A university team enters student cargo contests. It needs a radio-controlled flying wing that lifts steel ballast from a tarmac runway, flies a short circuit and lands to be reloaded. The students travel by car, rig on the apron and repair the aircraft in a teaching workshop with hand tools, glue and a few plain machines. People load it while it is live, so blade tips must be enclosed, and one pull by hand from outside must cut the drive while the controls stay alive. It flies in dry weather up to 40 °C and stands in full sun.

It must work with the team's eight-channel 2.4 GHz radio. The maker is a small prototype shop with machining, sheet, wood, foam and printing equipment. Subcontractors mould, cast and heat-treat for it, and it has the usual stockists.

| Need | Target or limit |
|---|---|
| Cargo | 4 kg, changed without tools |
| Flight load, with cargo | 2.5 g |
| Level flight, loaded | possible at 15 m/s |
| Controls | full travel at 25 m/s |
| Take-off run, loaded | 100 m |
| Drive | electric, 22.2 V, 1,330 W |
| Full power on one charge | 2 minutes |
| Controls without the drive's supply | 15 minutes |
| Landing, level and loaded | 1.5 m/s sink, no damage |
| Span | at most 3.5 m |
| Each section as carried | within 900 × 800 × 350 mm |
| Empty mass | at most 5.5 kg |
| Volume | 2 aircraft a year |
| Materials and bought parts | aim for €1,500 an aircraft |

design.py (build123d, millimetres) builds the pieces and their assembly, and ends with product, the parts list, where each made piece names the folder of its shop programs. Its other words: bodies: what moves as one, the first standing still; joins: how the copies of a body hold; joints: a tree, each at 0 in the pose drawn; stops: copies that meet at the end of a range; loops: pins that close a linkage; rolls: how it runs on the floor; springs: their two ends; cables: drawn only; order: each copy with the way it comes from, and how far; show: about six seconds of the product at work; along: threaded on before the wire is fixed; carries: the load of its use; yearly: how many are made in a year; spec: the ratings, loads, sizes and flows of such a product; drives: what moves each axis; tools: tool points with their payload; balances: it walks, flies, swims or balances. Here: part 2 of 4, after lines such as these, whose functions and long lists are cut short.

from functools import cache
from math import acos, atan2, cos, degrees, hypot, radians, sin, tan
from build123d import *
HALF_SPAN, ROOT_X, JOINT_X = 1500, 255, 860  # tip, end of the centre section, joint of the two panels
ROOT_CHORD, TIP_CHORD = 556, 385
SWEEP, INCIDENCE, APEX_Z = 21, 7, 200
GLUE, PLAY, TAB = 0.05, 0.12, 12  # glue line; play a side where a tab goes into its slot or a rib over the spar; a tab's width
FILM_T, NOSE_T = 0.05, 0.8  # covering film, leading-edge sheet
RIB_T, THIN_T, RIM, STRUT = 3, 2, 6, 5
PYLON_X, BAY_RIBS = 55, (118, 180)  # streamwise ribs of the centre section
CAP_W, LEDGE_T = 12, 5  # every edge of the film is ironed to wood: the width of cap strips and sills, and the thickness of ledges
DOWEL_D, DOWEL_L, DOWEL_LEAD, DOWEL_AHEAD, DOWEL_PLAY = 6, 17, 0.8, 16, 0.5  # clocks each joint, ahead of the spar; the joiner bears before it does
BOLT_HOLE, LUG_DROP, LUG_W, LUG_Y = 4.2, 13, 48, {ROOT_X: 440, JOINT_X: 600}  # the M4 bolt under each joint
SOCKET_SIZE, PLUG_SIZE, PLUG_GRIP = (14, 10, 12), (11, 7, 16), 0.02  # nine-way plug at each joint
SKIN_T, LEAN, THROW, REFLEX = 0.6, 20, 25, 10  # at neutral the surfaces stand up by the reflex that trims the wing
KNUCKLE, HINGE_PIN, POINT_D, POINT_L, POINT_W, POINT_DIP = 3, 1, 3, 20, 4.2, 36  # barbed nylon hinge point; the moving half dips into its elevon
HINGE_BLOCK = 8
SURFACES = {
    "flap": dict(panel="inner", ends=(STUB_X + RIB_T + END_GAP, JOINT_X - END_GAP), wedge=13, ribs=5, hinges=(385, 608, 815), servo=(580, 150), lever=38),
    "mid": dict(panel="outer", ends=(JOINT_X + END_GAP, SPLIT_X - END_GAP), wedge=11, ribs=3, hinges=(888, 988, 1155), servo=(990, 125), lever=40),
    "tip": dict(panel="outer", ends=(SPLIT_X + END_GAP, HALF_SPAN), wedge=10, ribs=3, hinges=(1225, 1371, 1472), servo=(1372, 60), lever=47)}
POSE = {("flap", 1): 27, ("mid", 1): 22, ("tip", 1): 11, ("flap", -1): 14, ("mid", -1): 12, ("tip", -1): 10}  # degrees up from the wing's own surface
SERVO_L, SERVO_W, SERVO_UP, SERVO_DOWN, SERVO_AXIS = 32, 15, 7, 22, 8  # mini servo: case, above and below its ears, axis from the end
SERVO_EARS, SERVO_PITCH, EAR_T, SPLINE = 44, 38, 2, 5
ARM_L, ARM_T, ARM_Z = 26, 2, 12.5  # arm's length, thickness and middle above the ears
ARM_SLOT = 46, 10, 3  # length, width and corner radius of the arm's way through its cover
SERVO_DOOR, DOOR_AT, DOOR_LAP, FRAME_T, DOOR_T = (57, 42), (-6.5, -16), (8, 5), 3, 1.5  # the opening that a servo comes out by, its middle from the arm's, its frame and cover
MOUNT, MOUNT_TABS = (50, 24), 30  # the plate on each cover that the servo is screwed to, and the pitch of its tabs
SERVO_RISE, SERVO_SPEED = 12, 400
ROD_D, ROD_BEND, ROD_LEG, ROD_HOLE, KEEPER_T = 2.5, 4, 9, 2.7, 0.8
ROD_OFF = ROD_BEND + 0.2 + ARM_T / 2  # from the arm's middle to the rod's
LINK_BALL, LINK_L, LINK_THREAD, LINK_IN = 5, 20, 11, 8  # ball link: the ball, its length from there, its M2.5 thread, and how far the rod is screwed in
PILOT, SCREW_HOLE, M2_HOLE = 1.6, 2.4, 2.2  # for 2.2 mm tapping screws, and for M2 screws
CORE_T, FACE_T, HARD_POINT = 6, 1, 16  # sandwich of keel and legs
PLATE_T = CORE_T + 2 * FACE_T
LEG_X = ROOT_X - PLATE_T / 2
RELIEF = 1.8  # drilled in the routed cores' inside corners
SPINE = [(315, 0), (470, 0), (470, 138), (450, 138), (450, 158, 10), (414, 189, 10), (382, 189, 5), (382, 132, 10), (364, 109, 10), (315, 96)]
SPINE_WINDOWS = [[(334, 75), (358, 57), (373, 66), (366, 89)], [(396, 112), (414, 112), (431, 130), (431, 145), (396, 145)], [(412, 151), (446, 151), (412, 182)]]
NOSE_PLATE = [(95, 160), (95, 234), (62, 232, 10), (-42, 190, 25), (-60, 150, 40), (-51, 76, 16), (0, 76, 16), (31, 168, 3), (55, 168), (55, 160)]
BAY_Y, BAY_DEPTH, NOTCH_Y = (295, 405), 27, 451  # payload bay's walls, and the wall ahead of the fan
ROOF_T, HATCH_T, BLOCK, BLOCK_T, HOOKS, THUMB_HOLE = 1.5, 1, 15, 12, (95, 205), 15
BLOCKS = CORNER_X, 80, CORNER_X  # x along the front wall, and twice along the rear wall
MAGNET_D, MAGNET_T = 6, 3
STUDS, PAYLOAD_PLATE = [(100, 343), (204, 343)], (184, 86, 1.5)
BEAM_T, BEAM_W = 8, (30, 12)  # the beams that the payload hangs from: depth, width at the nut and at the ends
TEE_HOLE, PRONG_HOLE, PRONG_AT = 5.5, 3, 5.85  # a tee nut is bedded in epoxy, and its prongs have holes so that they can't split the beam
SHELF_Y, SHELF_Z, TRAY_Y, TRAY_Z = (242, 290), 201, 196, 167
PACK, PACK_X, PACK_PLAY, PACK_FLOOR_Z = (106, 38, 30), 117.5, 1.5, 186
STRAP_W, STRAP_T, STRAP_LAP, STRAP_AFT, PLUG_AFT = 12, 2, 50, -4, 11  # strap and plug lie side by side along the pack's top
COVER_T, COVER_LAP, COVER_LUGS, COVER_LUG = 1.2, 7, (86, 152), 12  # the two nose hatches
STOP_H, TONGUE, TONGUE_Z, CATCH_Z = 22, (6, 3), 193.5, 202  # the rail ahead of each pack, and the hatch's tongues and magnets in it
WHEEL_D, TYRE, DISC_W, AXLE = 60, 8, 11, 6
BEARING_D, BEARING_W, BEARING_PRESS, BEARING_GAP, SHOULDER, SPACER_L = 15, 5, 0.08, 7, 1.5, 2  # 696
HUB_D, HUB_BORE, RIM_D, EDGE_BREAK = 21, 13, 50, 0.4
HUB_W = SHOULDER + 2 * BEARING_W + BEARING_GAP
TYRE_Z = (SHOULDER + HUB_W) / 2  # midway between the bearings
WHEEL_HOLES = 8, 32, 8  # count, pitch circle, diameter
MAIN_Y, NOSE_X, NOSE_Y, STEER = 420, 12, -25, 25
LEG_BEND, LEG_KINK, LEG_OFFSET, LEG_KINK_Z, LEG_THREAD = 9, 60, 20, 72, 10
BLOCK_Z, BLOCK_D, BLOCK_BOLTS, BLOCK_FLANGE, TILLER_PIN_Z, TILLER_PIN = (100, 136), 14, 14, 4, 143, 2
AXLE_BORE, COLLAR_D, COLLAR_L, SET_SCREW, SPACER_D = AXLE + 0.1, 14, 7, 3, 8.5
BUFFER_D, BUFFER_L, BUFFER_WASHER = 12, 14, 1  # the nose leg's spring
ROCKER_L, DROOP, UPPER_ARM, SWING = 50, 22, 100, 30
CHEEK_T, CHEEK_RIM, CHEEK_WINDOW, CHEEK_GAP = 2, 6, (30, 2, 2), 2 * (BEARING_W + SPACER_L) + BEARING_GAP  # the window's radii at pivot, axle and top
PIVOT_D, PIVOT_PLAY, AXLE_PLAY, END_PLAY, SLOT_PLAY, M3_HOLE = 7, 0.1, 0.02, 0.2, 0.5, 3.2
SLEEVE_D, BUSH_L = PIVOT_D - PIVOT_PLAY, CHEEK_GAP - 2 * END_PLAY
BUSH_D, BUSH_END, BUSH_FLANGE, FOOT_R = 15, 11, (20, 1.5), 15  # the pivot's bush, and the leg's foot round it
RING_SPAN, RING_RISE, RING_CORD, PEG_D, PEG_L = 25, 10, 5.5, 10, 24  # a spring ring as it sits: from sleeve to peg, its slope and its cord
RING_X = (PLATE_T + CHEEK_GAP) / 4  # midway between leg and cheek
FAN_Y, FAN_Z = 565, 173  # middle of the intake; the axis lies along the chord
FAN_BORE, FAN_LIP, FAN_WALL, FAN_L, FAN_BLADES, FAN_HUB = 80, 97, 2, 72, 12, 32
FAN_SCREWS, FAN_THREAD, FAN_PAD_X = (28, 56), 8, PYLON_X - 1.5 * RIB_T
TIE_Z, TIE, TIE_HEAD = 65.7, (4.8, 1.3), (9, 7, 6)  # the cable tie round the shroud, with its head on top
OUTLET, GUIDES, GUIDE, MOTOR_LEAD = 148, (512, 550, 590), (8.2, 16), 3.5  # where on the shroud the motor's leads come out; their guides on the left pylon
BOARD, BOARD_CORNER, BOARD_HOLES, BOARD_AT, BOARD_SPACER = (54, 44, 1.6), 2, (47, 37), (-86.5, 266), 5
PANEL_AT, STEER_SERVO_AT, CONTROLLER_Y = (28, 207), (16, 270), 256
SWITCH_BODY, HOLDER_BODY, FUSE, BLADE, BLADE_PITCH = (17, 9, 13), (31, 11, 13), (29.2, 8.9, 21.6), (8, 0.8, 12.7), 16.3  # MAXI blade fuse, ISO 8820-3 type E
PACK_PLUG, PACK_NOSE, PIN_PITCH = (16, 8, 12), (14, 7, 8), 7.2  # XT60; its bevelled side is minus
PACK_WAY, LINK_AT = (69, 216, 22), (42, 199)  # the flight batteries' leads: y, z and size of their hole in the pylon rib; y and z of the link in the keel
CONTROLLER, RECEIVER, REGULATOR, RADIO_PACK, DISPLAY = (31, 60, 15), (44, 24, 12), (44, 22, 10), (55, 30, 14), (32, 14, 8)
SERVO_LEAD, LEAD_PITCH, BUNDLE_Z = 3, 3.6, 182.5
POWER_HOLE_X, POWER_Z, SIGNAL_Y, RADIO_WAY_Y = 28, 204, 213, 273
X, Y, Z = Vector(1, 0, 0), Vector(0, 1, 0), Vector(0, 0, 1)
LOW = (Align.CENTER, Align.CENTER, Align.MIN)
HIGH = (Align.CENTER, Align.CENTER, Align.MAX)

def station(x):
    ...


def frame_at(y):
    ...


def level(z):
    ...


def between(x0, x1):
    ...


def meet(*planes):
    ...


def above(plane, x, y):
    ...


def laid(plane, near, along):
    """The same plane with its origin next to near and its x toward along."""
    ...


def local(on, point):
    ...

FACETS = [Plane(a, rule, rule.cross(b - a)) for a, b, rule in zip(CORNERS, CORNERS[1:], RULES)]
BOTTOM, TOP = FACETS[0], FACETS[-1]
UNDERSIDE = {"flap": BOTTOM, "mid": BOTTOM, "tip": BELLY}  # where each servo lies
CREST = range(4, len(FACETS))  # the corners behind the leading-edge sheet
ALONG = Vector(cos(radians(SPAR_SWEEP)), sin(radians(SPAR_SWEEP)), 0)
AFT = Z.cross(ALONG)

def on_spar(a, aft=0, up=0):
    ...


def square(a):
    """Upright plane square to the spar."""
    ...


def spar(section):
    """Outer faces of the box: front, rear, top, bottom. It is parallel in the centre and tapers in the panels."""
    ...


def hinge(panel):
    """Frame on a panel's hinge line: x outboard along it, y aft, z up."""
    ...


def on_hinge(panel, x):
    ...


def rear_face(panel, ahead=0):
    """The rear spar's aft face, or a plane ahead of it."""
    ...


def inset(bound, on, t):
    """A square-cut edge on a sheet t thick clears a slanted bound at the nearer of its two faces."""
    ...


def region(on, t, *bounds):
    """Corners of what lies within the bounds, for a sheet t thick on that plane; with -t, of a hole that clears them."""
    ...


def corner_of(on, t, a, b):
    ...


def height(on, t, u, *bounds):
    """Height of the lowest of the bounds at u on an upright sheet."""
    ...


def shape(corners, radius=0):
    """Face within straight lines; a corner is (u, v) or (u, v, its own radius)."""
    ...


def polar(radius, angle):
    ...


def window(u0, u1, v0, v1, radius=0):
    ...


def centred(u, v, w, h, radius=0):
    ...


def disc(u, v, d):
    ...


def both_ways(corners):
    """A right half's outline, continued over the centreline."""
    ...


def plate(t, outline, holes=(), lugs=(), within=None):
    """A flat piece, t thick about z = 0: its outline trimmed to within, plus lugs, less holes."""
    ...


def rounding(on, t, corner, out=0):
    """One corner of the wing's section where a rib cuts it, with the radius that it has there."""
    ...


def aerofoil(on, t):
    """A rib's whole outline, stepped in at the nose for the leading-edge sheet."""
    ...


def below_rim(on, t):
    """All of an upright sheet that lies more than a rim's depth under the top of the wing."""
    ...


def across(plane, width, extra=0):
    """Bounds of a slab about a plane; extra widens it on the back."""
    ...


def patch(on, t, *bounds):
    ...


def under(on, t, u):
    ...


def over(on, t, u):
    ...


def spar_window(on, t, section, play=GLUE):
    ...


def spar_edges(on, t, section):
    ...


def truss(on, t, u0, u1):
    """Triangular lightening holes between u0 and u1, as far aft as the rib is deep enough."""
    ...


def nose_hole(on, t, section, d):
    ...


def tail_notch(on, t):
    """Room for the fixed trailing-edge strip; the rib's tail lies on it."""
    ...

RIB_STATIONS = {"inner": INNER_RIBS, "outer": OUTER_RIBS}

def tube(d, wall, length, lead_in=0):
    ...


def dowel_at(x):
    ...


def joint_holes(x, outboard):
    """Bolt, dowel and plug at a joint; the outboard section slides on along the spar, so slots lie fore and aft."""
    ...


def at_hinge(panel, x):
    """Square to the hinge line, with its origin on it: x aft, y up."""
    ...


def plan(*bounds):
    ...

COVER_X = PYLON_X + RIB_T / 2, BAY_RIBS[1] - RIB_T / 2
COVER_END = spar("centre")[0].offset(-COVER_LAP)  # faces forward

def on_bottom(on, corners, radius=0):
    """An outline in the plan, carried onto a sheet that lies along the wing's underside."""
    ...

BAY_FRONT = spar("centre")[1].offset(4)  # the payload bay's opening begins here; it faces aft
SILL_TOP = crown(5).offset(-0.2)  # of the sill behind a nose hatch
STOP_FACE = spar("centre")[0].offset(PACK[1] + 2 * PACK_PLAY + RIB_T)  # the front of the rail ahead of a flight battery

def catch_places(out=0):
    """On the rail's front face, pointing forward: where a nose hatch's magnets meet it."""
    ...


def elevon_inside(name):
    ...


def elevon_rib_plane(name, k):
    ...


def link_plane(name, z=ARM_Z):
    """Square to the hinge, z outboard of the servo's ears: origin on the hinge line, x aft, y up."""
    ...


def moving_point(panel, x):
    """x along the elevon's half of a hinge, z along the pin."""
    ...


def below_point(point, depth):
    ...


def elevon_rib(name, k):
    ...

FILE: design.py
def make_mid_riblet_1(): return elevon_rib("mid", 0)
def make_mid_riblet_2(): return elevon_rib("mid", 1)
def make_mid_riblet_3(): return elevon_rib("mid", 2)
def make_tip_riblet_1(): return elevon_rib("tip", 0)
def make_tip_riblet_2(): return elevon_rib("tip", 1)
def make_tip_riblet_3(): return elevon_rib("tip", 2)


def flap_riblet_places():
    """The flap has one chord, so one riblet serves all along it."""
    planes = [elevon_rib_plane("flap", k) for k in range(SURFACES["flap"]["ribs"])]
    last = planes[-1].origin
    return [Plane(last + on_hinge("inner", p.origin.X) - on_hinge("inner", last.X), Y, X) for p in planes]


def hinge_point(moving):
    """Half a hinge: the pin lies along z and the barbed shank along x. The fixed half is the fork."""
    neck, tongue, r = KNUCKLE / 2 + THIN_T, POINT_W / 3, POINT_D / 2
    barbs = [p for x in range(8, POINT_L, 3) for p in ((x - 1.5, r), (x, r - 0.4), (x, r))]
    with BuildPart() as point:
        with BuildSketch():
            Circle(KNUCKLE / 2 - 0.1)
            Rectangle(neck, 1.8 if moving else 2.4, align=(Align.MIN, Align.CENTER))
        extrude(amount=(tongue if moving else POINT_W) / 2, both=True)
        if not moving:
            Box(KNUCKLE + 0.4, KNUCKLE, tongue + 0.2, mode=Mode.SUBTRACT)
        Cylinder(HINGE_PIN / 2 + 0.03 * moving, POINT_W, mode=Mode.SUBTRACT if moving else Mode.ADD)
        with BuildSketch():
            add(shape([(neck, 0), (neck, r), *barbs, (POINT_L - 1.5, r), (POINT_L, r / 2), (POINT_L, 0)]))
        revolve(axis=Axis.X)
    return point.part


def hinge_block(outline, way):
    """Drilled for a hinge's shank, which is epoxied in; way is the shank's angle from aft."""
    with BuildPart() as block:
        add(plate(HINGE_BLOCK, outline))
        with Locations(Rot(0, 0, way)):
            Cylinder(POINT_D / 2 + GLUE, 2 * POINT_L, rotation=(0, 90, 0), align=LOW, mode=Mode.SUBTRACT)
    return block.part


def make_fixed_hinge_point(): return hinge_point(False)
def make_moving_hinge_point(): return hinge_point(True)


def make_wing_hinge_block():
    """Glued to the rear spar and under the cap strip."""
    bounds = TOP.offset(-SKIN_T), rear_face("outer", THIN_T), -rear_face("outer", POINT_L - 1), -hinge("outer").offset(-HINGE_BLOCK / 2)
    return hinge_block(patch(at_hinge("outer", JOINT_X), 0, *bounds), 180)


def make_elevon_hinge_block():
    """Glued to the elevon's spar and under its top skin."""
    point, (roof, _, front, _) = moving_point("inner", JOINT_X), elevon_inside("flap")
    end = Plane(point.origin + point.x_dir * (POINT_L + 0.5), z_dir=point.x_dir)
    return hinge_block(patch(at_hinge("inner", JOINT_X), 0, roof, front, end, below_point(point, HINGE_BLOCK / 2 - 0.5)), -POINT_DIP)


def hinge_places(name, frame=at_hinge):
    return [frame(SURFACES[name]["panel"], x) for x in SURFACES[name]["hinges"]]


# ==== Servos and linkages
SERVO_MID = SERVO_AXIS - SERVO_L / 2
SERVO_HOLES = [SERVO_MID - SERVO_PITCH / 2, SERVO_MID + SERVO_PITCH / 2]


def servo_place(name):
    """Origin on the output's axis at the ears' underside; the case lies along the wing's underside."""
    on = link_plane(name, 0)
    u = -SURFACES[name]["servo"][1]
    a, b = [on.from_local_coords((v, under(on, 0, v))) for v in (u, u + 10)]
    return Plane(a + on.z_dir.cross(b - a).normalized() * SERVO_RISE, b - a, on.z_dir)


def servo_cutouts(on, servo):
    at = lambda u, v: local(on, servo.from_local_coords((u, v)))
    u0, u1, v = SERVO_MID - SERVO_L / 2 - 0.25, SERVO_AXIS + 0.25, SERVO_W / 2 + 0.25
    return [shape([at(u0, -v), at(u1, -v), at(u1, v), at(u0, v)]), *[disc(*at(u, 0), M2_HOLE) for u in SERVO_HOLES]]


ON_FILM = 2 * GLUE + FILM_T  # what lies on the covering is this far outside the wood
MOUNT_AT = [SERVO_MID + way * MOUNT_TABS / 2 for way in (-1, 1)]
DOOR_SCREWS = [(DOOR_AT[0] + a * (SERVO_DOOR[0] + DOOR_LAP[0]) / 2, DOOR_AT[1] + b * (SERVO_DOOR[1] / 2 - 3)) for a in (-1, 1) for b in (-1, 1)]


def servo_cover_plane(name):
    """Origin under the servo's axis at the arm: x aft, y outboard, z down."""
    link, on, servo = link_plane(name), UNDERSIDE[name].offset(ON_FILM + DOOR_T / 2), servo_place(name)
    return Plane(meet(on, link, Plane(servo.origin, z_dir=servo.x_dir)), servo.x_dir, on.z_dir)


def servo_frame_plane(name):
    return servo_cover_plane(name).offset(-ON_FILM - (DOOR_T + FRAME_T) / 2)


def door_screw_places(name):
    return [servo_cover_plane(name).location * Pos(*at, DOOR_T / 2) for at in DOOR_SCREWS]


def door(u=0, v=0):
    return centred(*DOOR_AT, SERVO_DOOR[0] + 2 * u, SERVO_DOOR[1] + 2 * v, ARM_SLOT[2])


def servo_bay(name):
    """Which of its panel's ribs lies next outboard of a servo."""
    return sum(a < ALONG.dot(servo_place(name).origin - on_spar(0)) for a in RIB_STATIONS[SURFACES[name]["panel"]])


def servo_frame(name):
    """Two bars from rib to rib and two short ones between them: the film's edge sticks to it, and the cover is screwed to it."""
    on, k, ribs = servo_frame_plane(name), servo_bay(name), RIB_STATIONS[SURFACES[name]["panel"]]
    bay = region(on, FRAME_T, -square(ribs[k - 1] + THIN_T / 2), square(ribs[k] - THIN_T / 2))
    beside = [centred(DOOR_AT[0], DOOR_AT[1] + way * (SERVO_DOOR[1] / 2 + DOOR_LAP[1] + 50), SERVO_DOOR[0], 100) for way in (-1, 1)]
    return plate(FRAME_T, door(DOOR_LAP[0], 100), [door(), *beside, *[disc(*at, PILOT) for at in DOOR_SCREWS]], within=bay)


def make_flap_servo_frame(): return servo_frame("flap")
def make_mid_servo_frame(): return servo_frame("mid")
def make_tip_servo_frame(): return servo_frame("tip")


def make_servo_cover():
    """It comes off with its servo on it."""
    slots = [centred(u, -ARM_Z - RIB_T / 2, TAB + 2 * PLAY, RIB_T + 2 * PLAY) for u in MOUNT_AT]
    return plate(DOOR_T, door(*DOOR_LAP), [centred(0, 0, *ARM_SLOT), *slots, *[disc(*at, SCREW_HOLE) for at in DOOR_SCREWS]])


def make_servo_mount():
    u0, u1, v = SERVO_MID - MOUNT[0] / 2, SERVO_MID + MOUNT[0] / 2, MOUNT[1] - SERVO_RISE
    tabs = [window(u - TAB / 2, u + TAB / 2, -SERVO_RISE - DOOR_T, 0) for u in MOUNT_AT]
    return plate(RIB_T, shape([(u0, -SERVO_RISE), (u1, -SERVO_RISE), (u1, v, 5), (u0, v, 5)]), servo_cutouts(Plane.XY, Plane.XY), tabs)


def make_servo_case():
    with BuildPart() as case:
        with Locations((SERVO_MID, 0, -SERVO_DOWN)):
            Box(SERVO_L, SERVO_W, SERVO_DOWN + SERVO_UP, align=LOW)
        fillet(case.edges().filter_by(Axis.Z), 1)
        with BuildSketch():
            with Locations((SERVO_MID, 0)):
                RectangleRounded(SERVO_EARS, SERVO_W, 1.5)
            with Locations(*[(u, 0) for u in SERVO_HOLES]):
                Circle(SCREW_HOLE / 2, mode=Mode.SUBTRACT)
        extrude(amount=EAR_T)
        with Locations((0, 0, SERVO_UP)):
            Cylinder(6, 2, align=LOW)
            with Locations((-8, 0)):
                Cylinder(4, 2, align=LOW)
            Cylinder(SPLINE / 2 + 0.1, 2, align=LOW, mode=Mode.SUBTRACT)
    return case.part


def make_servo_output():
    with BuildPart() as output:
        with Locations((0, 0, SERVO_UP + 0.1)):
            Cylinder(SPLINE / 2, ARM_Z - SERVO_UP - 0.1, align=LOW)
        with Locations((SPLINE / 2, 0, ARM_Z)):
            Box(0.8, SPLINE, 3, align=HIGH, mode=Mode.SUBTRACT)  # a flat for the spline
    return output.part


def make_servo_arm():
    with BuildPart() as arm:
        with BuildSketch(Plane.XY.offset(ARM_Z - ARM_T / 2)):
            Polygon((0, -3.8), (ARM_L, -3), (ARM_L, 3), (0, 3.8), align=None)
            with Locations((ARM_L, 0)):
                Circle(3.2)
            with Locations(*[(ARM_L - 5 * k, 0) for k in range(3)]):
                Circle(ROD_D / 2 + 0.05, mode=Mode.SUBTRACT)  # drilled out for the rod
        extrude(amount=ARM_T)
        with Locations((0, 0, ARM_Z + ARM_T / 2)):
            Cylinder(4.2, 4, align=HIGH)
            Cylinder(2.2, 1.2, align=LOW)  # the arm's screw
        add(make_servo_output(), mode=Mode.SUBTRACT)
    return arm.part


def make_tip_servo_case(): return make_servo_case()
def make_tip_servo_output(): return make_servo_output()
def make_tip_servo_arm(): return make_servo_arm()


def horn_pin(name, angle):
    """With the surface at neutral the pin lies straight under the hinge."""
    swing = radians(angle - REFLEX)
    return Vector(sin(swing), -cos(swing)) * SURFACES[name]["lever"]


def rod_length(name):
    """With the surface at neutral the arm stands square to the rod."""
    reach = (horn_pin(name, REFLEX) - Vector(*local(link_plane(name), servo_place(name).origin))).length
    return round((reach ** 2 - ARM_L ** 2) ** 0.5)


def arm_pin(name, angle):
    axis = Vector(*local(link_plane(name), servo_place(name).origin))
    to_horn = horn_pin(name, angle) - axis
    turn = atan2(to_horn.Y, to_horn.X) - acos((ARM_L ** 2 + to_horn.length ** 2 - rod_length(name) ** 2) / (2 * ARM_L * to_horn.length))
    return axis + Vector(cos(turn), sin(turn)) * ARM_L


def linkage(name, side):
    """Servo, the pin in its arm and the pin in the horn, on the right half with that side's deflection."""
    if name == "steer":
        return STEER_SERVO, STEER_SERVO.origin + X * ARM_L - Z * ARM_Z, Vector(NOSE_X + ARM_L, NOSE_Y, TRAY_Z - ARM_Z)
    on = link_plane(name)
    return servo_place(name), on.from_local_coords(arm_pin(name, POSE[name, side])), on.from_local_coords(horn_pin(name, POSE[name, side]))


def arm_place(name, side):
    servo, pin, _ = linkage(name, side)
    return laid(servo, servo.origin, pin - servo.origin)


def rod_place(name, side):
    servo, a, b = linkage(name, side)
    return Plane(a + servo.z_dir * ROD_OFF, b - a, servo.z_dir.cross(b - a))


def keeper_places(name, side):
    """One at each servo's arm, and one at the tiller."""
    servo, *pins = linkage(name, side)
    return [Plane(pin - servo.z_dir * (ARM_T / 2 + 0.2), z_dir=-servo.z_dir) for pin in pins[:1 + (name == "steer")]]


def ball_place(name, side):
    """The middle of the ball beside a horn: x toward the servo, z outboard."""
    servo, a, b = linkage(name, side)
    return Plane(b + servo.z_dir * ROD_OFF, a - b, servo.z_dir)


def pushrod(*corners):
    with BuildPart() as rod:
        with BuildLine() as path:
            FilletPolyline((0, ROD_LEG), (0, 0), *corners, radius=ROD_BEND)
        with BuildSketch(Plane((0, ROD_LEG, 0), z_dir=Y)):
            Circle(ROD_D / 2)
        sweep(path=path.wire())
    return rod.part


def elevon_rod(name):
    """Bent into the arm and threaded M2.5 into its ball link, which sets the neutral by 3 mm, 4 degrees, each way."""
    return pushrod((rod_length(name) - LINK_L + LINK_IN, 0))


def make_steering_rod():
    """Both ends are bent the same way, so that it goes into arm and tiller together."""
    _, a, b = linkage("steer", 1)
    return pushrod(((b - a).length, 0), ((b - a).length, ROD_LEG))


def make_ball_link():
    with BuildPart() as link:
        with BuildSketch():
            Circle(LINK_BALL / 2 + 1.5)
            Rectangle(LINK_L - LINK_THREAD, 4, align=(Align.MIN, Align.CENTER))
        extrude(amount=1.5, both=True)
        with Locations(Plane.YZ.offset(LINK_L)):
            Cylinder(ROD_D, LINK_THREAD + 2, align=HIGH)
            Cylinder(ROD_D / 2, LINK_THREAD, align=HIGH, mode=Mode.SUBTRACT)
        Sphere(LINK_BALL / 2 + 0.03, mode=Mode.SUBTRACT)
    return link.part


def make_link_ball():
    """Its collar stands on the horn."""
    with BuildPart() as ball:
        Sphere(LINK_BALL / 2)
        split(bisect_by=Plane.XY.offset(LINK_BALL / 2 - 0.5), keep=Keep.BOTTOM)
        with Locations((0, 0, ARM_T / 2 - ROD_OFF)):
            Cone(3, 1.6, ROD_OFF - ARM_T / 2 - 1.8, align=LOW)
        Cylinder(1.05, 2 * ROD_OFF, mode=Mode.SUBTRACT)
    return ball.part


def make_flap_rod(): return elevon_rod("flap")
def make_mid_rod(): return elevon_rod("mid")
def make_tip_rod(): return elevon_rod("tip")
def make_rod_keeper(): return tube(6, (6 - ROD_D + 0.08) / 2, KEEPER_T)  # its teeth bite the rod


# ==== Centre section
HALF_KEEL = station(PLATE_T / 4)
PYLON, FAN_TAB, LEG = station(PYLON_X), station(PYLON_X - RIB_T), station(LEG_X)
KEEL_LEDGE, PYLON_LEDGE, LEG_LEDGE = station((PLATE_T + LEDGE_T) / 2), PYLON.offset((RIB_T + LEDGE_T) / 2), LEG.offset(-(PLATE_T + LEDGE_T) / 2)
BAY_ROOF = -BOTTOM.offset(-BAY_DEPTH)  # its underside, facing up
ROOF_PLANE = laid(BAY_ROOF.offset(ROOF_T / 2), Vector(150, sum(BAY_Y) / 2, APEX_Z), X)
BAY_ENDS = frame_at(BAY_Y[0] - RIB_T / 2), -frame_at(BAY_Y[1] + RIB_T / 2)
BAY_SIDES = between(PYLON_X + RIB_T / 2, ROOT_X - PLATE_T)
FAN = Plane((0, FAN_Y, FAN_Z), X, (0, cos(radians(INCIDENCE)), -sin(radians(INCIDENCE))))
AXLE_AT = MAIN_Y, WHEEL_D / 2
ROCKER = Vector(), polar(ROCKER_L, -DROOP), polar(ROCKER_L, UPPER_ARM)  # pivot, axle and top
PIVOT_AT = tuple(Vector(AXLE_AT) - ROCKER[1])[:2]
PEG = ROCKER[2] + polar(RING_SPAN, RING_RISE)

STEERING_BOLTS = [(NOSE_Y + way * BLOCK_BOLTS, sum(BLOCK_Z) / 2) for way in (-1, 1)]


def halving(x, y):
    """Height at which a bay wall and a rib are halved into each other."""
    return above(BOTTOM, x, y).Z + BAY_DEPTH / 2


def wall_slots(x):
    return [window(y - RIB_T / 2 - GLUE, y + RIB_T / 2 + GLUE, 100, halving(x, y)) for y in BAY_Y]


def shelf_slot():
    return window(SHELF_Y[0] - 0.1, SHELF_Y[1] + 0.1, SHELF_Z - THIN_T / 2, SHELF_Z - THIN_T / 2 + RIB_T)


def radio_way():
    """For the leads of the radio's supply, under the shelf."""
    return centred(RADIO_WAY_Y, 188, 24, 15, 4)


def keel_outline():
    """The middle rib runs on ahead of the apex and down to the nose wheel."""
    on, t, end = HALF_KEEL, PLATE_T / 2, frame_at(NOTCH_Y - THIN_T / 2)
    return shape([corner_of(on, t, BOTTOM, -end), (44, under(on, t, 44), 20), (6, 68, 24), (-58, 68, 24), (-70, 150, 110),
                  (-46, height(on, t, -46, FACETS[3]), 40), *[rounding(on, t, k) for k in CREST], corner_of(on, t, TOP, -end)])


def keel_holes(lead_hole, play=GLUE):
    """Spar, the steering block's bolts, and the lead that links the two flight batteries."""
    return [shape(spar_window(station(0), PLATE_T, "centre", play)), disc(*LINK_AT, lead_hole), *[disc(*at, BOLT_HOLE) for at in STEERING_BOLTS]]


def keel(t, *pockets):
    holes = [*keel_holes(10), window(188, 232, 178, 203, 5), centred(RADIO_WAY_Y, 194, 24, 14, 5), *wall_slots(0),
             *truss(HALF_KEEL, PLATE_T / 2, BAY_Y[0] + 10, BAY_Y[1] - 10), *pockets]
    return plate(t, keel_outline(), holes)


def leg(t, holes, within=None):
    """End rib of the centre section, which runs on down as the main leg; its rear edge arches over the wheel at full stroke."""
    y, z = PIVOT_AT
    top = lambda u: under(LEG, PLATE_T, u) + 3
    strut = shape([(y - 20, top(y - 20)), (y - 53, 80, 26), (y - 9, z - FOOT_R, FOOT_R), (y + 14, z - FOOT_R, FOOT_R), (y + 17, 78, 36), (y + 96, top(y + 96))])
    return plate(t, aerofoil(LEG, PLATE_T) + strut, holes, within=within)


def rocker_holes():
    """For the pivot's bush, the rings' peg and the rocker's top sleeve, whose stops are the two ends of its slot"""
    short = degrees(SLOT_PLAY / ROCKER_L)
    way = Edge.make_circle(ROCKER_L, start_angle=UPPER_ARM + short, end_angle=UPPER_ARM + SWING - short)
    with BuildSketch(mode=Mode.PRIVATE) as slot:
        SlotArc(way, SLEEVE_D + 2 * SLOT_PLAY)
    return [Pos(PIVOT_AT) * hole for hole in (disc(0, 0, BUSH_D + 2 * PLAY), disc(PEG.X, PEG.Y, PEG_D + 2 * PLAY), slot.face())]


def dowel_seat(play=0):
    """Plywood in the leg's core, from the root dowel to the spar."""
    _, y, z = dowel_at(ROOT_X)
    return window(y - 10 - play, spar_edges(LEG, PLATE_T, "centre")[0] + 10 * play, z - 10 - play, z + 10 + play)


def keel_core_outline(): return keel(CORE_T, shape(NOSE_PLATE))
def leg_core_outline(): return leg(CORE_T, [shape(spar_window(LEG, PLATE_T, "centre")), joint_holes(ROOT_X, False)[2], dowel_seat(GLUE), shape(SPINE)])


def inside_corners(piece):
    """The sharp corners of a flat piece that a round cutter can't finish."""
    face = piece.faces().sort_by(Axis.Z)[0]
    probes = [Vector(0.2, 0).rotate(Axis.Z, angle) for angle in range(7, 360, 30)]
    return sorted(tuple(v)[:2] for v in face.vertices() if sum(face.is_inside(Vector(v) + p) for p in probes) > 7)


def relieved(piece):
    corners = inside_corners(piece)
    with BuildPart() as core:
        add(piece)
        with Locations(*corners):
            Cylinder(RELIEF / 2, CORE_T, mode=Mode.SUBTRACT)
    return core.part


def make_keel_core(): return relieved(keel_core_outline())
def make_keel_face(): return keel(FACE_T)
def make_nose_plate(): return plate(CORE_T, keel_outline(), keel_holes(HARD_POINT + 0.8, 0.14), within=NOSE_PLATE)  # epoxy fills its wider fits
def make_leg_core(): return relieved(leg_core_outline())
def make_leg_face(): return leg(FACE_T, [shape(spar_window(LEG, PLATE_T, "centre")), *joint_holes(ROOT_X, False), *rocker_holes()])
def make_leg_spine(): return leg(CORE_T, [joint_holes(ROOT_X, False)[0], *rocker_holes(), *[shape(corners, STRUT) for corners in SPINE_WINDOWS]], SPINE)
def make_dowel_seat(): return plate(CORE_T, dowel_seat(), joint_holes(ROOT_X, False)[1:2])
def make_hard_point(): return plate(CORE_T, disc(0, 0, HARD_POINT), [disc(0, 0, DOWEL_D + 2 * GLUE)])  # backs each dowel; one is the lead's bush in the nose plate


def make_keel_ledge():
    """A rib as far as the spar, for the leading edge's end, and a rim for the film from there on"""
    on, t = KEEL_LEDGE, LEDGE_T
    behind = below_rim(on, t) & window(spar_edges(on, t, "centre")[0], ROOT_CHORD, 0, 2 * APEX_Z)
    return plate(t, aerofoil(on, t), [behind, disc(*LINK_AT, 24)], within=region(on, t, -frame_at(NOTCH_Y - THIN_T / 2)))


def tail_ledge(on, y):
    """Carries both films from y aft, where pylon or leg stands out of the wing"""
    t = LEDGE_T
    return plate(t, aerofoil(on, t), [*tail_notch(on, t), *truss(on, t, y + RIM, 540)], within=region(on, t, frame_at(y)))


def make_pylon_ledge(): return tail_ledge(PYLON_LEDGE, NOTCH_Y - CAP_W)
def make_leg_ledge(): return tail_ledge(LEG_LEDGE, BAY_Y[1] + RIB_T / 2)


# A sill lies flush with the skin at each opening: that face, its front and rear edges, and its ends
SILLS = {"hatch": (SILL_TOP, COVER_END, -COVER_END.offset(-CAP_W), *between(*COVER_X)),
         "bay": (BOTTOM, -BAY_FRONT.offset(-CAP_W), BAY_FRONT, *BAY_SIDES),
         "tray": (BOTTOM, frame_at(TRAY_Y - 1 - CAP_W), -frame_at(TRAY_Y - 1), *between(PLATE_T / 2, PYLON_X - RIB_T / 2)),
         "notch": (TOP, frame_at(NOTCH_Y - CAP_W), -frame_at(NOTCH_Y - THIN_T / 2), *between(PLATE_T / 2 + LEDGE_T, PYLON_X - RIB_T / 2))}


def sill_plane(name):
    face, front, _, inboard, _ = SILLS[name]
    return laid(face.offset(-THIN_T / 2), meet(face, front, inboard), X)


def sill(name):
    return plate(THIN_T, patch(sill_plane(name), THIN_T, *SILLS[name][1:]))


def sill_notch(on, t, name):
    face, front, rear = SILLS[name][:3]
    return patch(on, -t, face.offset(5), -face.offset(-THIN_T - GLUE), front.offset(PLAY), rear.offset(PLAY))


def make_hatch_sill(): return sill("hatch")
def make_bay_sill(): return sill("bay")
def make_tray_sill(): return sill("tray")
def make_notch_sill(): return sill("notch")


def make_pylon_rib():
    on, t = PYLON, RIB_T
    fin = shape([(NOTCH_Y + 3, 160), (NOTCH_Y + 3, over(on, t, NOTCH_Y + 3) - 2), (558, 186, 10), (578, 184, 3), (578, 134, 3), (540, under(on, t, 540) + 0.5)])
    holes = [shape(spar_window(on, t, "centre")), disc(*PACK_WAY), window(200, 236, 176, 198, 5), radio_way(), shelf_slot(), *wall_slots(PYLON_X),
             *truss(on, t, BAY_Y[0] + 10, BAY_Y[1] - 10)]
    return plate(t, aerofoil(on, t), holes, [fin], region(on, t, -frame_at(560)))


MOTOR_LEADS = {BAY_Y[0]: (-PANEL_AT[0], 175), BAY_Y[1]: (-35, 161)}  # x and z of the motor leads' slot in each bay wall
GUIDE_X = PYLON_X - 1.5 * RIB_T - GUIDE[0] / 2


def along_pylon(y):
    """The middle of the three motor leads, which run one above the other along the left pylon, outside the fan's lip."""
    return Vector(-GUIDE_X, y, 152 - 0.06 * (y - NOTCH_Y))


def make_fan_tab():
    outline = shape([(505, 138), (505, 170), (556, 187), (640, 180), (640, 152), (600, 131)], 3)
    mortises = [centred(y, along_pylon(y).Z, RIB_T + 2 * PLAY, TAB / 2 + 2 * PLAY) for y in GUIDES]
    return plate(RIB_T, outline, [*mortises, *[disc(*local(FAN_TAB, FAN.offset(z).origin), 3.3) for z in FAN_SCREWS]])


def lead_slot(u, v):
    return centred(u, v, MOTOR_LEAD + 0.7, 2 * LEAD_PITCH + MOTOR_LEAD + 0.7, 1.5)


def make_lead_guide():
    w, h = GUIDE
    outline = shape([(-w / 2, -h / 2), (w / 2, -h / 2, 3), (w / 2, h / 2, 3), (-w / 2, h / 2)])
    return plate(RIB_T, outline, [lead_slot(0, 0)], [window(-w / 2 - RIB_T, 0, -TAB / 4, TAB / 4)])


def bay_rib(x):
    """Notched from below for the payload bay. The one at a nose hatch stops behind it, forked over the spar."""
    on, t = station(x), RIB_T
    rear = spar_edges(on, t, "centre")[1]
    bay = region(on, -t, BAY_ROOF.offset(ROOF_T + GLUE), *[end.offset(GLUE) for end in BAY_ENDS], BOTTOM.offset(5))
    holes = [shape(spar_window(on, t, "centre")), shape(bay), window(rear + RIM, rear + 30, 176, 195, 4), shelf_slot(),
             *truss(on, t, BAY_Y[1] + 8, 540), *tail_notch(on, t), sill_notch(on, t, "bay")]
    if x < COVER_X[1]:
        return plate(t, aerofoil(on, t), holes + [radio_way(), sill_notch(on, t, "hatch")], within=region(on, t, COVER_END.offset(-0.3)))
    return plate(t, aerofoil(on, t), holes + [nose_hole(on, t, "centre", 22)])


def make_inner_bay_rib(): return bay_rib(BAY_RIBS[0])
def make_outer_bay_rib(): return bay_rib(BAY_RIBS[1])


def bay_wall(y):
    """Runs from leg to leg, and ties the two halves of the swept spar."""
    on = frame_at(y)
    outline = both_ways(region(on, RIB_T, BOTTOM, BAY_ROOF, *between(0, ROOT_X - PLATE_T)))
    slots = [window(x - w / 2 - GLUE, x + w / 2 + GLUE, halving(abs(x), y), 250) for x, w in ((0, PLATE_T), (PYLON_X, RIB_T), (-PYLON_X, RIB_T))]
    return plate(RIB_T, shape(outline), [*slots, centred(*MOTOR_LEADS[y], 22, 8, 3)])


def make_front_wall(): return bay_wall(BAY_Y[0])
def make_rear_wall(): return bay_wall(BAY_Y[1])


def make_notch_wall():
    outline = both_ways(region(frame_at(NOTCH_Y), THIN_T, TOP, BOTTOM, *between(0, PYLON_X - RIB_T / 2)))
    return plate(THIN_T, shape(outline), [lead_slot(-GUIDE_X, along_pylon(NOTCH_Y).Z)])


def stud_places(out):
    """Along the payload's screws, out below the roof, pointing down."""
    return [Plane(above(BAY_ROOF, *at) - BAY_ROOF.z_dir * out, z_dir=-BAY_ROOF.z_dir) for at in STUDS]


def make_bay_roof():
    """The stack is drawn up against it; its holes take the washers that keep the screws in the stack."""
    return plate(ROOF_T, shape(region(ROOF_PLANE, ROOF_T, *BAY_ENDS, *BAY_SIDES)), [disc(*local(ROOF_PLANE, p.origin), 9) for p in stud_places(0)])


def beam_places():
    return [Plane(p.origin, ROOF_PLANE.x_dir, ROOF_PLANE.z_dir) for p in stud_places(-ROOF_T - BEAM_T / 2)]


def make_payload_beam():
    """Lies over the roof from wall to wall, with a tee nut in it. Its 1 kg at 20 g bends it with 20 MPa."""
    front, rear = BAY_Y[0] - STUDS[0][1] - RIB_T / 2, BAY_Y[1] - STUDS[0][1]
    side = [(BEAM_W[1] / 2, front), (BEAM_W[0] / 2, -10), (BEAM_W[0] / 2, 10), (BEAM_W[1] / 2, rear)]
    return plate(BEAM_T, shape(side + [(-u, v) for u, v in side[::-1]]), [disc(0, 0, TEE_HOLE), *[Rot(0, 0, angle) * disc(PRONG_AT, 0, PRONG_HOLE) for angle in range(45, 360, 90)]])


PAYLOAD_PLANE = laid(BAY_ROOF.offset(-PAYLOAD_PLATE[2] / 2), (stud_places(0)[0].origin + stud_places(0)[1].origin) / 2, stud_places(0)[1].origin - stud_places(0)[0].origin)


def make_payload_plate():
    """The first of a stack of eleven a side, 4.1 kg in all. It is built on the bench on its two screws, and goes in as one block."""
    return plate(PAYLOAD_PLATE[2], centred(0, 0, *PAYLOAD_PLATE[:2], 4), [disc(*local(PAYLOAD_PLANE, p.origin), 4.5) for p in stud_places(0)])


HATCH_PLANE = laid(BOTTOM.offset(ON_FILM + HATCH_T / 2), Vector(150, BAY_Y[0], APEX_Z), X)


def hatch_block_places():
    """Each block lies flush with the underside, against a bay wall."""
    on = BOTTOM.offset(-BLOCK_T / 2)
    seats = [-BAY_ENDS[0], *[-frame_at(BAY_Y[1] - RIB_T / 2)] * 2]
    return [laid(on, meet(on, inset(seat, on, BLOCK_T).offset(-BLOCK / 2), station(x)), seat.z_dir) for seat, x in zip(seats, BLOCKS)]


def hatch_magnet_places(out):
    return [block.offset(BLOCK_T / 2 + out) for block in hatch_block_places()]


def hook_tab(play=0):
    return -BAY_FRONT.offset(4 - play), BAY_FRONT.offset(12 + play)


def make_bay_hatch():
    """It slides forward until its hooks are over the sill, and three magnets keep it there."""
    on = HATCH_PLANE
    outline = plan(*between(PYLON_X - RIB_T / 2, ROOT_X - PLATE_T - 0.5), -BAY_FRONT.offset(-6), -frame_at(BAY_Y[1] + 4))
    slots = [patch(on, -HATCH_T, *across(station(x), RIB_T + 2 * PLAY), *hook_tab(PLAY)) for x in HOOKS]
    magnets = [disc(*local(on, p.origin), MAGNET_D + 2 * GLUE) for p in hatch_magnet_places(0)]
    return plate(HATCH_T, on_bottom(on, outline, 4), [*slots, *magnets, disc(0, 90 * on.y_dir.Y, THUMB_HOLE)])


def make_hatch_hook():
    on, t, top = station(HOOKS[0]), RIB_T, -BOTTOM.offset(-6)
    nose = patch(on, t, BOTTOM.offset(-THIN_T - 0.2), top, -BAY_FRONT.offset(-4), BAY_FRONT.offset(4))
    tab = patch(on, t, BOTTOM.offset(ON_FILM + HATCH_T), top, *hook_tab())
    return plate(t, patch(on, t, BOTTOM.offset(ON_FILM), top, -BAY_FRONT.offset(0.3), BAY_FRONT.offset(16)), lugs=[nose, tab])


def hook_places():
    first, *_ = seats = [meet(BOTTOM, BAY_FRONT, station(x)) for x in HOOKS]
    return [Plane(X * HOOKS[0] + seat - first, Y, X) for seat in seats]


def make_hatch_block(): return plate(BLOCK_T, centred(0, 0, BLOCK, BLOCK), [disc(0, 0, MAGNET_D + 2 * GLUE)])


CORNER_BLOCK = LEG.offset(-(PLATE_T + BLOCK_T) / 2)


def make_corner_block():
    """Fills the bay's rear corner from the hatch block up to the roof, and is epoxied to leg, wall and roof"""
    wall = -frame_at(BAY_Y[1] - RIB_T / 2)
    return plate(BLOCK_T, patch(CORNER_BLOCK, BLOCK_T, wall, -wall.offset(-BLOCK), BAY_ROOF, BOTTOM.offset(-BLOCK_T)))


TRAY = level(TRAY_Z + RIB_T / 2)
STEER_SERVO = Plane((*STEER_SERVO_AT, TRAY_Z), Y, -Z)
TRAY_UNITS = (1, PANEL_AT[1], SWITCH_BODY), (-1, PANEL_AT[1], HOLDER_BODY), (-1, CONTROLLER_Y, CONTROLLER)  # side, y and body


def ear_holes(body):
    return [(way * (body[0] / 2 + 4), 0) for way in (-1, 1)]


def tray(side, holes=()):
    """Between keel and pylon rib, open to the air below; what it carries goes in from there."""
    x, units = PANEL_AT[0], [(y, body) for s, y, body in TRAY_UNITS if s == side]
    cutouts = [centred(x, y, body[0] + 0.6, body[1] + 0.6) for y, body in units] + [disc(x + u, y, PILOT) for y, body in units for u, _ in ear_holes(body)]
    return plate(RIB_T, window(PLATE_T / 2, PYLON_X - RIB_T / 2, TRAY_Y, BAY_Y[0] - RIB_T / 2), [*cutouts, *holes])


def make_servo_tray(): return tray(1, [*servo_cutouts(TRAY, STEER_SERVO), window(31, 47, 226, 286, 4)])
def make_controller_tray(): return tray(-1)


BOARD_SCREWS = [(a * BOARD_HOLES[0] / 2, b * BOARD_HOLES[1] / 2) for a in (-1, 1) for b in (-1, 1)]
BOARD_PLANE = Plane((*BOARD_AT, SHELF_Z - THIN_T / 2 - BOARD_SPACER), X, -Z)


def make_radio_shelf():
    return plate(THIN_T, window(PYLON_X - RIB_T / 2, BAY_RIBS[1] + RIB_T / 2, *SHELF_Y), [disc(u - BOARD_AT[0], v + BOARD_AT[1], M2_HOLE) for u, v in BOARD_SCREWS])


PACK_PLANE = Plane(meet(spar("centre")[0].offset(PACK_PLAY + PACK[1] / 2), station(PACK_X), level(PACK_FLOOR_Z + THIN_T / 2)), ALONG, Z)
PACK_FLOOR = PACK_PLANE.offset(-THIN_T / 2)
STRAP_PLANE = Plane(PACK_PLANE.origin + AFT * STRAP_AFT, ALONG, Z)
STOP_PLANE = Plane(STOP_FACE.offset(-RIB_T / 2).origin, ALONG, -AFT)


def make_battery_floor():
    slots = [centred(way * (PACK[0] + STRAP_T) / 2, STRAP_AFT, STRAP_T + 1, STRAP_W + 1) for way in (-1, 1)]
    lightening = [centred(way * PACK[0] / 4.5, 0, PACK[0] / 3, PACK[1] - 2 * RIM, RIM) for way in (-1, 1)]
    return plate(THIN_T, patch(PACK_FLOOR, THIN_T, -spar("centre")[0], STOP_FACE, *between(*COVER_X)), slots + lightening)


def make_battery_stop():
    """Keeps the pack from sliding forward, and takes the hatch's tongues and magnets."""
    on, t, floor = STOP_PLANE, RIB_T, PACK_PLANE.origin.Z
    slots = [patch(on, -t, *across(station(x), TONGUE[0] + 0.6), *across(level(TONGUE_Z), TONGUE[1] + 0.6)) for x in COVER_LUGS]
    magnets = [disc(*local(on, p.origin), MAGNET_D + 2 * GLUE) for p in catch_places()]
    return plate(t, patch(on, t, -level(floor), level(floor + STOP_H), *between(*COVER_X)), slots + magnets)


# ==== Landing gear
def make_wheel():
    """z = 0 is the shoulder's side. Both bearings go in from the other side, against the shoulder, with a spacer between them."""
    with BuildPart() as wheel:
        Cylinder(HUB_D / 2, HUB_W, align=LOW)
        with Locations((0, 0, TYRE_Z)):
            Cylinder(RIM_D / 2, DISC_W)
            Torus((WHEEL_D - TYRE) / 2, TYRE / 2, mode=Mode.SUBTRACT)
        Cylinder(HUB_BORE / 2, HUB_W, align=LOW, mode=Mode.SUBTRACT)
        with Locations((0, 0, SHOULDER)):
            Cylinder((BEARING_D - BEARING_PRESS) / 2, HUB_W, align=LOW, mode=Mode.SUBTRACT)  # seat for two 696 bearings
        chamfer(wheel.edges().group_by(Axis.Z)[-1].sort_by(SortBy.RADIUS)[0], EDGE_BREAK)
        with PolarLocations(WHEEL_HOLES[1] / 2, WHEEL_HOLES[0]):
            Cylinder(WHEEL_HOLES[2] / 2, HUB_W, align=LOW, mode=Mode.SUBTRACT)
    return wheel.part


WHEELS = [Plane((LEG_X + TYRE_Z, *AXLE_AT), Y, -X), Plane((NOSE_X + TYRE_Z, NOSE_Y, WHEEL_D / 2), Y, -X)]


def wheel_places(z):
    """Right, left and nose wheel, z from the face on the shoulder's side."""
    main, nose = [wheel.offset(z) for wheel in WHEELS]
    return [main.location, left(main, flat=False), nose.location]


def make_tyre():
    """As it sits: stretched 13% into its groove, it stays on at 20 m/s."""
    with BuildPart() as tyre:
        Torus((WHEEL_D - TYRE) / 2, TYRE / 2)
    return tyre.part


def make_bearing_inner(): return tube(8.9, (8.9 - AXLE) / 2, BEARING_W)
def make_bearing_spacer(): return tube(SPACER_D, (SPACER_D - AXLE_BORE) / 2, BEARING_GAP)
def make_axle_spacer(): return tube(SPACER_D, (SPACER_D - AXLE_BORE) / 2, SPACER_L)


def make_bearing_outer():
    with BuildPart() as ring:
        Cylinder(BEARING_D / 2, BEARING_W, align=LOW)
        Cylinder(4.5, BEARING_W, align=LOW, mode=Mode.SUBTRACT)
        with Locations((0, 0, 0), (0, 0, BEARING_W)):
            Cylinder(6, 0.6, mode=Mode.SUBTRACT)
    return ring.part


def on_rocker(point, out=0):
    """At a point beside the right leg, counted from the rocker's pivot; z points outboard."""
    return Plane(LEG.from_local_coords(Vector(PIVOT_AT) + point), Y, X).offset(out)


def make_rocker_cheek():
    """Two are bolted together on the wheel's inner rings and on two sleeves, astride the leg"""
    with BuildPart() as cheek:
        with BuildSketch():
            add(shape([(p.X, p.Y) for p in ROCKER]))
            offset(amount=CHEEK_RIM)
            add(shape([(p.X, p.Y, radius) for p, radius in zip(ROCKER, CHEEK_WINDOW)]), mode=Mode.SUBTRACT)
            add([disc(p.X, p.Y, M3_HOLE) for p in ROCKER], mode=Mode.SUBTRACT)
        extrude(amount=CHEEK_T / 2, both=True)
    return cheek.part


def sleeve(d, bore, length):
    with BuildPart() as piece:
        Cylinder(d / 2, length)
        chamfer(piece.edges().filter_by(GeomType.CIRCLE), EDGE_BREAK)
        Cylinder(bore / 2, length, mode=Mode.SUBTRACT)
    return piece.part


def make_rocker_sleeve(): return sleeve(SLEEVE_D, M3_HOLE, CHEEK_GAP)  # one turns in the bush, and one carries the rings
def make_axle_sleeve(): return sleeve(AXLE - AXLE_PLAY, M3_HOLE, BUSH_L)  # short of the cheeks, so that they clamp the inner rings
def make_nose_buffer(): return tube(BUFFER_D, (BUFFER_D - AXLE) / 2, BUFFER_L)  # 80 Shore A; the nose leg slides up in its block and squeezes it


def make_rocker_bush():
    """Epoxied into the leg's foot from inboard, up to its flange; its ends guide the cheeks"""
    face, (flange_d, flange_t) = PLATE_T / 2, BUSH_FLANGE
    with BuildPart() as bush:
        with BuildSketch(Plane.XZ):
            Polygon((0, -BUSH_L / 2), (BUSH_END / 2, -BUSH_L / 2), (BUSH_D / 2, -face - flange_t), (flange_d / 2, -face - flange_t), (flange_d / 2, -face),
                    (BUSH_D / 2, -face), (BUSH_D / 2, face), (BUSH_END / 2, BUSH_L / 2), (0, BUSH_L / 2), align=None)
        revolve(axis=Axis.Z)
        Cylinder(PIVOT_D / 2, BUSH_L, mode=Mode.SUBTRACT)
    return bush.part


def make_ring_peg():
    """Epoxied through the leg, with a groove for a spring ring on each side"""
    r = RING_CORD / 2 + END_PLAY
    with BuildPart() as peg:
        Cylinder(PEG_D / 2, PEG_L)
        chamfer(peg.edges().filter_by(GeomType.CIRCLE), EDGE_BREAK)
        with Locations((0, 0, -RING_X), (0, 0, RING_X)):
            Torus(SLEEVE_D / 2 + r, r, mode=Mode.SUBTRACT)
    return peg.part


def make_spring_ring():
    """As it sits, stretched 18% from the rocker's top sleeve to the peg. Two a side are the main gear's spring and damper"""
    with BuildPart() as ring:
        with BuildSketch(mode=Mode.PRIVATE) as loop:
            SlotCenterToCenter(RING_SPAN, SLEEVE_D + RING_CORD)
        path = loop.wire()
        with BuildSketch(Plane(path @ 0, z_dir=path % 0)):
            Circle(RING_CORD / 2)
        sweep(path=path)
    return ring.part


LEG_TOP = TRAY_Z - ARM_Z + ARM_T / 2
LEG_END = TYRE_Z - HUB_W - 8.5  # the axle's tip, from the steering axis


def leg_corners():
    drop = LEG_OFFSET / tan(radians(LEG_KINK))
    return [(0, LEG_TOP), (0, LEG_KINK_Z), (LEG_OFFSET, LEG_KINK_Z - drop), (LEG_OFFSET, WHEEL_D / 2), (LEG_END, WHEEL_D / 2)]


def make_nose_leg():
    """One wire: steering shaft, a crank round the wheel, and the axle with its M6 end. Tempered to 34 HRC, it bears 19 N m: 270 N of drag at the wheel."""
    with BuildPart() as wire:
        with BuildLine(Plane.XZ) as path:
            FilletPolyline(*leg_corners(), radius=LEG_BEND)
        with BuildSketch(Plane.XY.offset(LEG_TOP)):
            Circle(AXLE / 2)
        sweep(path=path.wire())
        with Locations((0, 0, TILLER_PIN_Z)):
            Cylinder(TILLER_PIN / 2, 2 * AXLE, rotation=(90, 0, 0), mode=Mode.SUBTRACT)
    return wire.part


def make_steering_block():
    """z is the steering axis; the flange lies on the keel."""
    length, back = BLOCK_Z[1] - BLOCK_Z[0], PLATE_T / 2 - NOSE_X
    with BuildPart() as block:
        with BuildSketch(Plane.YZ.offset(back)):
            SlotOverall(2 * BLOCK_BOLTS + 14, 14)
            with Locations((-BLOCK_BOLTS, 0), (BLOCK_BOLTS, 0)):
                Circle(BOLT_HOLE / 2 + 0.1, mode=Mode.SUBTRACT)
        extrude(amount=BLOCK_FLANGE)
        Cylinder(BLOCK_D / 2, length)
        with Locations((back / 2, 0)):
            Box(-back, BLOCK_D, length)
        Cylinder(AXLE_BORE / 2, length, mode=Mode.SUBTRACT)
    return block.part


def make_collar():
    with BuildPart() as collar:
        Cylinder(COLLAR_D / 2, COLLAR_L)
        chamfer(collar.edges().filter_by(GeomType.CIRCLE), EDGE_BREAK)
        Cylinder(AXLE_BORE / 2, COLLAR_L, mode=Mode.SUBTRACT)
        Cylinder(SET_SCREW / 2, COLLAR_D, rotation=(0, 90, 0), align=LOW, mode=Mode.SUBTRACT)  # M3 set screw
    return collar.part


def make_tiller():
    """z is the steering axis; a cross pin carries the torque."""
    with BuildPart() as tiller:
        with BuildSketch(Plane.XY.offset(LEG_TOP - ARM_T)):
            Polygon((0, -5.5), (ARM_L, -3.2), (ARM_L, 3.2), (0, 5.5), align=None)
            with Locations((ARM_L, 0)):
                Circle(3.6)
                Circle(ROD_HOLE / 2, mode=Mode.SUBTRACT)
        extrude(amount=ARM_T)
        with BuildSketch(Plane.XZ):
            Polygon((0, LEG_TOP - 1), (0, LEG_TOP - 13), (ARM_L - 5, LEG_TOP - ARM_T - 1), (ARM_L - 5, LEG_TOP - 1), align=None)  # gusset
        extrude(amount=2, both=True)
        with Locations((0, 0, LEG_TOP)):
            Cylinder(BLOCK_D / 2, LEG_TOP - BLOCK_Z[1] - 0.2, align=HIGH)
            Cylinder(AXLE_BORE / 2, LEG_TOP, align=HIGH, mode=Mode.SUBTRACT)
        with Locations((0, 0, TILLER_PIN_Z)):
            Cylinder(TILLER_PIN / 2, 2 * BLOCK_D, rotation=(90, 0, 0), mode=Mode.SUBTRACT)
    return tiller.part


# ==== Ducted fan, one bought unit; z runs aft from the intake
def make_fan_lip():
    bore, outer = FAN_BORE / 2, FAN_LIP / 2
    with BuildPart() as lip:
        with BuildSketch(Plane.XZ):
            add(shape([(bore, 12), (bore, 0, 6), (outer, 0, 2), (outer, 5, 1), (bore + 2 * FAN_WALL, 10), (bore + 2 * FAN_WALL, 16), (bore + FAN_WALL, 16), (bore + FAN_WALL, 12)]))
        revolve(axis=Axis.Z)
    return lip.part


def make_fan_shroud():
    bore, vanes_at = FAN_BORE / 2, 37
    with BuildPart() as shroud:
        with Locations((0, 0, 12)):
            Cylinder(bore + FAN_WALL, FAN_L - 12, align=LOW)
        with Locations((0, 0, sum(FAN_SCREWS) / 2)):
            Box(2 * FAN_PAD_X, 12, FAN_SCREWS[1] - FAN_SCREWS[0] + 14)  # the two mounting pads
        with Locations(Rot(0, 0, OUTLET) * Pos(bore + 3, 0, FAN_L - 3.5)):
            Box(8, 14, 7, align=LOW)  # where the motor's leads come out
        Cylinder(bore, 2 * FAN_L, mode=Mode.SUBTRACT)
        with Locations((0, 0, vanes_at)):
            with PolarLocations((bore + FAN_HUB / 2) / 2, 5, 90):
                Box(bore - FAN_HUB / 2 + 2, 1.6, FAN_L - vanes_at - 6, align=LOW)
            Cylinder(FAN_HUB / 2 + 1, FAN_L - vanes_at, align=LOW)
            Cylinder(FAN_HUB / 2 - 1, FAN_L, align=LOW, mode=Mode.SUBTRACT)
        with Locations(*[(way * FAN_PAD_X, 0, z) for way in (-1, 1) for z in FAN_SCREWS]):
            Cylinder(1.5, 2 * FAN_THREAD, rotation=(0, 90, 0), mode=Mode.SUBTRACT)
    return shroud.part

def make_fan_tie():
    """Holds the motor's leads to the shroud."""
    with BuildPart() as tie:
        with BuildSketch(Plane.XY.offset(TIE_Z - TIE[0] / 2)):
            for out, mode in ((TIE[1], Mode.ADD), (0, Mode.SUBTRACT)):
                r, crest = FAN_BORE / 2 + FAN_WALL + out, FAN_BORE / 2 + FAN_WALL + MOTOR_LEAD + 0.2 + out
                foot = r * cos(radians(30)), r * sin(radians(30))
                Circle(r, mode=mode)
                with Locations(Rot(0, 0, OUTLET)):
                    add(shape([(0, 0), (foot[0], -foot[1]), (crest, -7, 2), (crest, 7, 2), foot]), mode=mode)
        extrude(amount=TIE[0])
        with Locations((0, -FAN_BORE / 2 - FAN_WALL - TIE_HEAD[1] / 2 - 0.1, TIE_Z)):
            Box(*TIE_HEAD)
    return tie.part


def make_fan_motor():
    with BuildPart() as motor:
        with Locations((0, 0, 37)):
            Cylinder(FAN_HUB / 2 - 1, 62, align=LOW)
        chamfer(motor.edges().sort_by(Axis.Z)[-1], 4)
        with Locations((0, 0, 43)):
            Cylinder(8.3, 46, align=LOW, mode=Mode.SUBTRACT)  # the stator's bore
        Cylinder(2.53, 94, align=LOW, mode=Mode.SUBTRACT)
    return motor.part


def make_fan_shaft():
    with BuildPart() as shaft:
        Cylinder(2.5, 93, align=LOW)
        with Locations((0, 0, 43.1)):
            Cylinder(8, 45.8, align=LOW)  # the magnets
        with Locations((0, 0, 33)):
            Cylinder(6, 3, align=LOW)  # the rotor's seat
    return shaft.part


def make_fan_rotor():
    """It turns clockwise as seen from ahead: each blade leads with its front edge, and its hollow face looks aft."""
    hub, tip = FAN_HUB / 2, FAN_BORE / 2 - 1.2
    with BuildPart() as blade:
        for radius, chord, pitch in ((hub - 2, 15, 68), (27, 18, 52), (tip, 20, 42)):
            with BuildSketch(Plane.YZ.offset(radius)):
                with Locations(Pos(0, 24) * Rot(0, 0, 180 - pitch)):
                    with BuildLine(mode=Mode.PRIVATE) as section:
                        for camber in (1.6, 0.2):
                            ThreePointArc((-chord / 2, 0), (0, camber), (chord / 2, 0))
                    add(Face(section.wire()))
        loft()
    with BuildPart() as rotor:
        with BuildSketch(Plane.XZ):
            add(shape([(2.5, 4), (7, 4), (hub, 11, 9), (hub, 33), (2.5, 33)]))
        revolve(axis=Axis.Z)
        with PolarLocations(0, FAN_BLADES):
            add(blade.part)
    return rotor.part


def make_fan_spinner():
    with BuildPart() as nut:
        with BuildSketch(Plane.XZ):
            add(shape([(0, -5), (2, -5), (6.5, -1, 4), (6.5, 4), (2.5, 4), (2.5, -1), (0, -1)]))
        revolve(axis=Axis.Z)
    return nut.part


# ==== Electrics
def case(size, radius=1.5):
    with BuildPart() as unit:
        Box(*size, align=LOW)
        fillet(unit.edges().filter_by(Axis.Z), radius)
    return unit.part


def make_receiver(): return case(RECEIVER)
def make_regulator(): return case(REGULATOR)
def make_radio_battery(): return case(RADIO_PACK)
def make_voltage_display(): return case(DISPLAY)


def make_flight_battery(): return case(PACK, 2)


def make_pack_socket():
    """On the pack's own leads, laid back along its top."""
    with BuildPart() as piece:
        Box(*PACK_PLUG, align=HIGH)
        extrude(keyed(*PACK_NOSE[:2], -PLUG_GRIP), -PACK_NOSE[2], mode=Mode.SUBTRACT)
    return piece.part


def make_pack_plug():
    with BuildPart() as plug:
        extrude(keyed(*PACK_NOSE[:2]), -PACK_NOSE[2])
        Box(*PACK_PLUG, align=LOW)
    return plug.part


def make_battery_strap():
    """Lengthwise round pack and floor, with its ends lapped on top."""
    with BuildPart() as strap:
        with BuildSketch(Plane.XZ):
            with Locations((0, (PACK[2] - THIN_T) / 2)):
                RectangleRounded(PACK[0] + 2 * STRAP_T, PACK[2] + THIN_T + 2 * STRAP_T, STRAP_T)
                Rectangle(PACK[0], PACK[2] + THIN_T, mode=Mode.SUBTRACT)
            with Locations((0, PACK[2] + 1.5 * STRAP_T)):
                Rectangle(STRAP_LAP, STRAP_T)
        extrude(amount=STRAP_W / 2, both=True)
    return strap.part


def flanged(body):
    """A flange with two ears on z = 0, and the body behind it."""
    with BuildPart() as unit:
        with BuildSketch():
            RectangleRounded(body[0] + 15, 13, 2)
            with Locations(*ear_holes(body)):
                Circle(SCREW_HOLE / 2, mode=Mode.SUBTRACT)
        extrude(amount=EAR_T)
        Box(*body, align=HIGH)
    return unit.part


def make_radio_switch():
    with BuildPart() as switch:
        add(flanged(SWITCH_BODY))
        with Locations((2.5, 0, EAR_T)):
            Box(5, 4, 4, align=LOW)
    return switch.part


def make_speed_controller():
    with BuildPart() as unit:
        add(flanged(CONTROLLER))
        with GridLocations(4.5, 0, 6, 1):
            Box(1.2, CONTROLLER[1] - 6, 7, align=LOW)  # fins in the air under the tray
    return unit.part


def make_fuse_holder():
    with BuildPart() as holder:
        add(flanged(HOLDER_BODY))
        with Locations(*[(way * BLADE_PITCH / 2, 0, EAR_T) for way in (-1, 1)]):
            Box(BLADE[0] - 2 * PLUG_GRIP, BLADE[1] - 2 * PLUG_GRIP, BLADE[2], align=HIGH, mode=Mode.SUBTRACT)
    return holder.part


def make_main_fuse():
    with BuildPart() as fuse:
        add(case(FUSE, 1))
        with GridLocations(BLADE_PITCH, 0, 2, 1):
            Box(*BLADE, align=HIGH)
    return fuse.part


def keyed(w, h, play=0):
    """Outline of a plug that fits one way only."""
    u, v = w / 2 + play, h / 2 + play
    return shape([(-u, -v), (u - 2, -v), (u, 2 - v), (u, v), (-u, v)])


def make_joint_plug():
    with BuildPart() as plug:
        extrude(keyed(*PLUG_SIZE[:2]), PLUG_SIZE[2] / 2, both=True)
    return plug.part


def make_joint_socket():
    with BuildPart() as piece:
        Box(*SOCKET_SIZE, align=HIGH)
        extrude(keyed(*PLUG_SIZE[:2], -PLUG_GRIP), -PLUG_SIZE[2] / 2, mode=Mode.SUBTRACT)
    return piece.part


def make_servo_board():
    with BuildPart() as board:
        with BuildSketch():
            RectangleRounded(*BOARD[:2], BOARD_CORNER)
            with Locations(*BOARD_SCREWS):
                Circle(M2_HOLE / 2, mode=Mode.SUBTRACT)
        extrude(amount=BOARD[2])
    return board.part


def make_board_spacer(): return tube(4.2, 1, BOARD_SPACER)
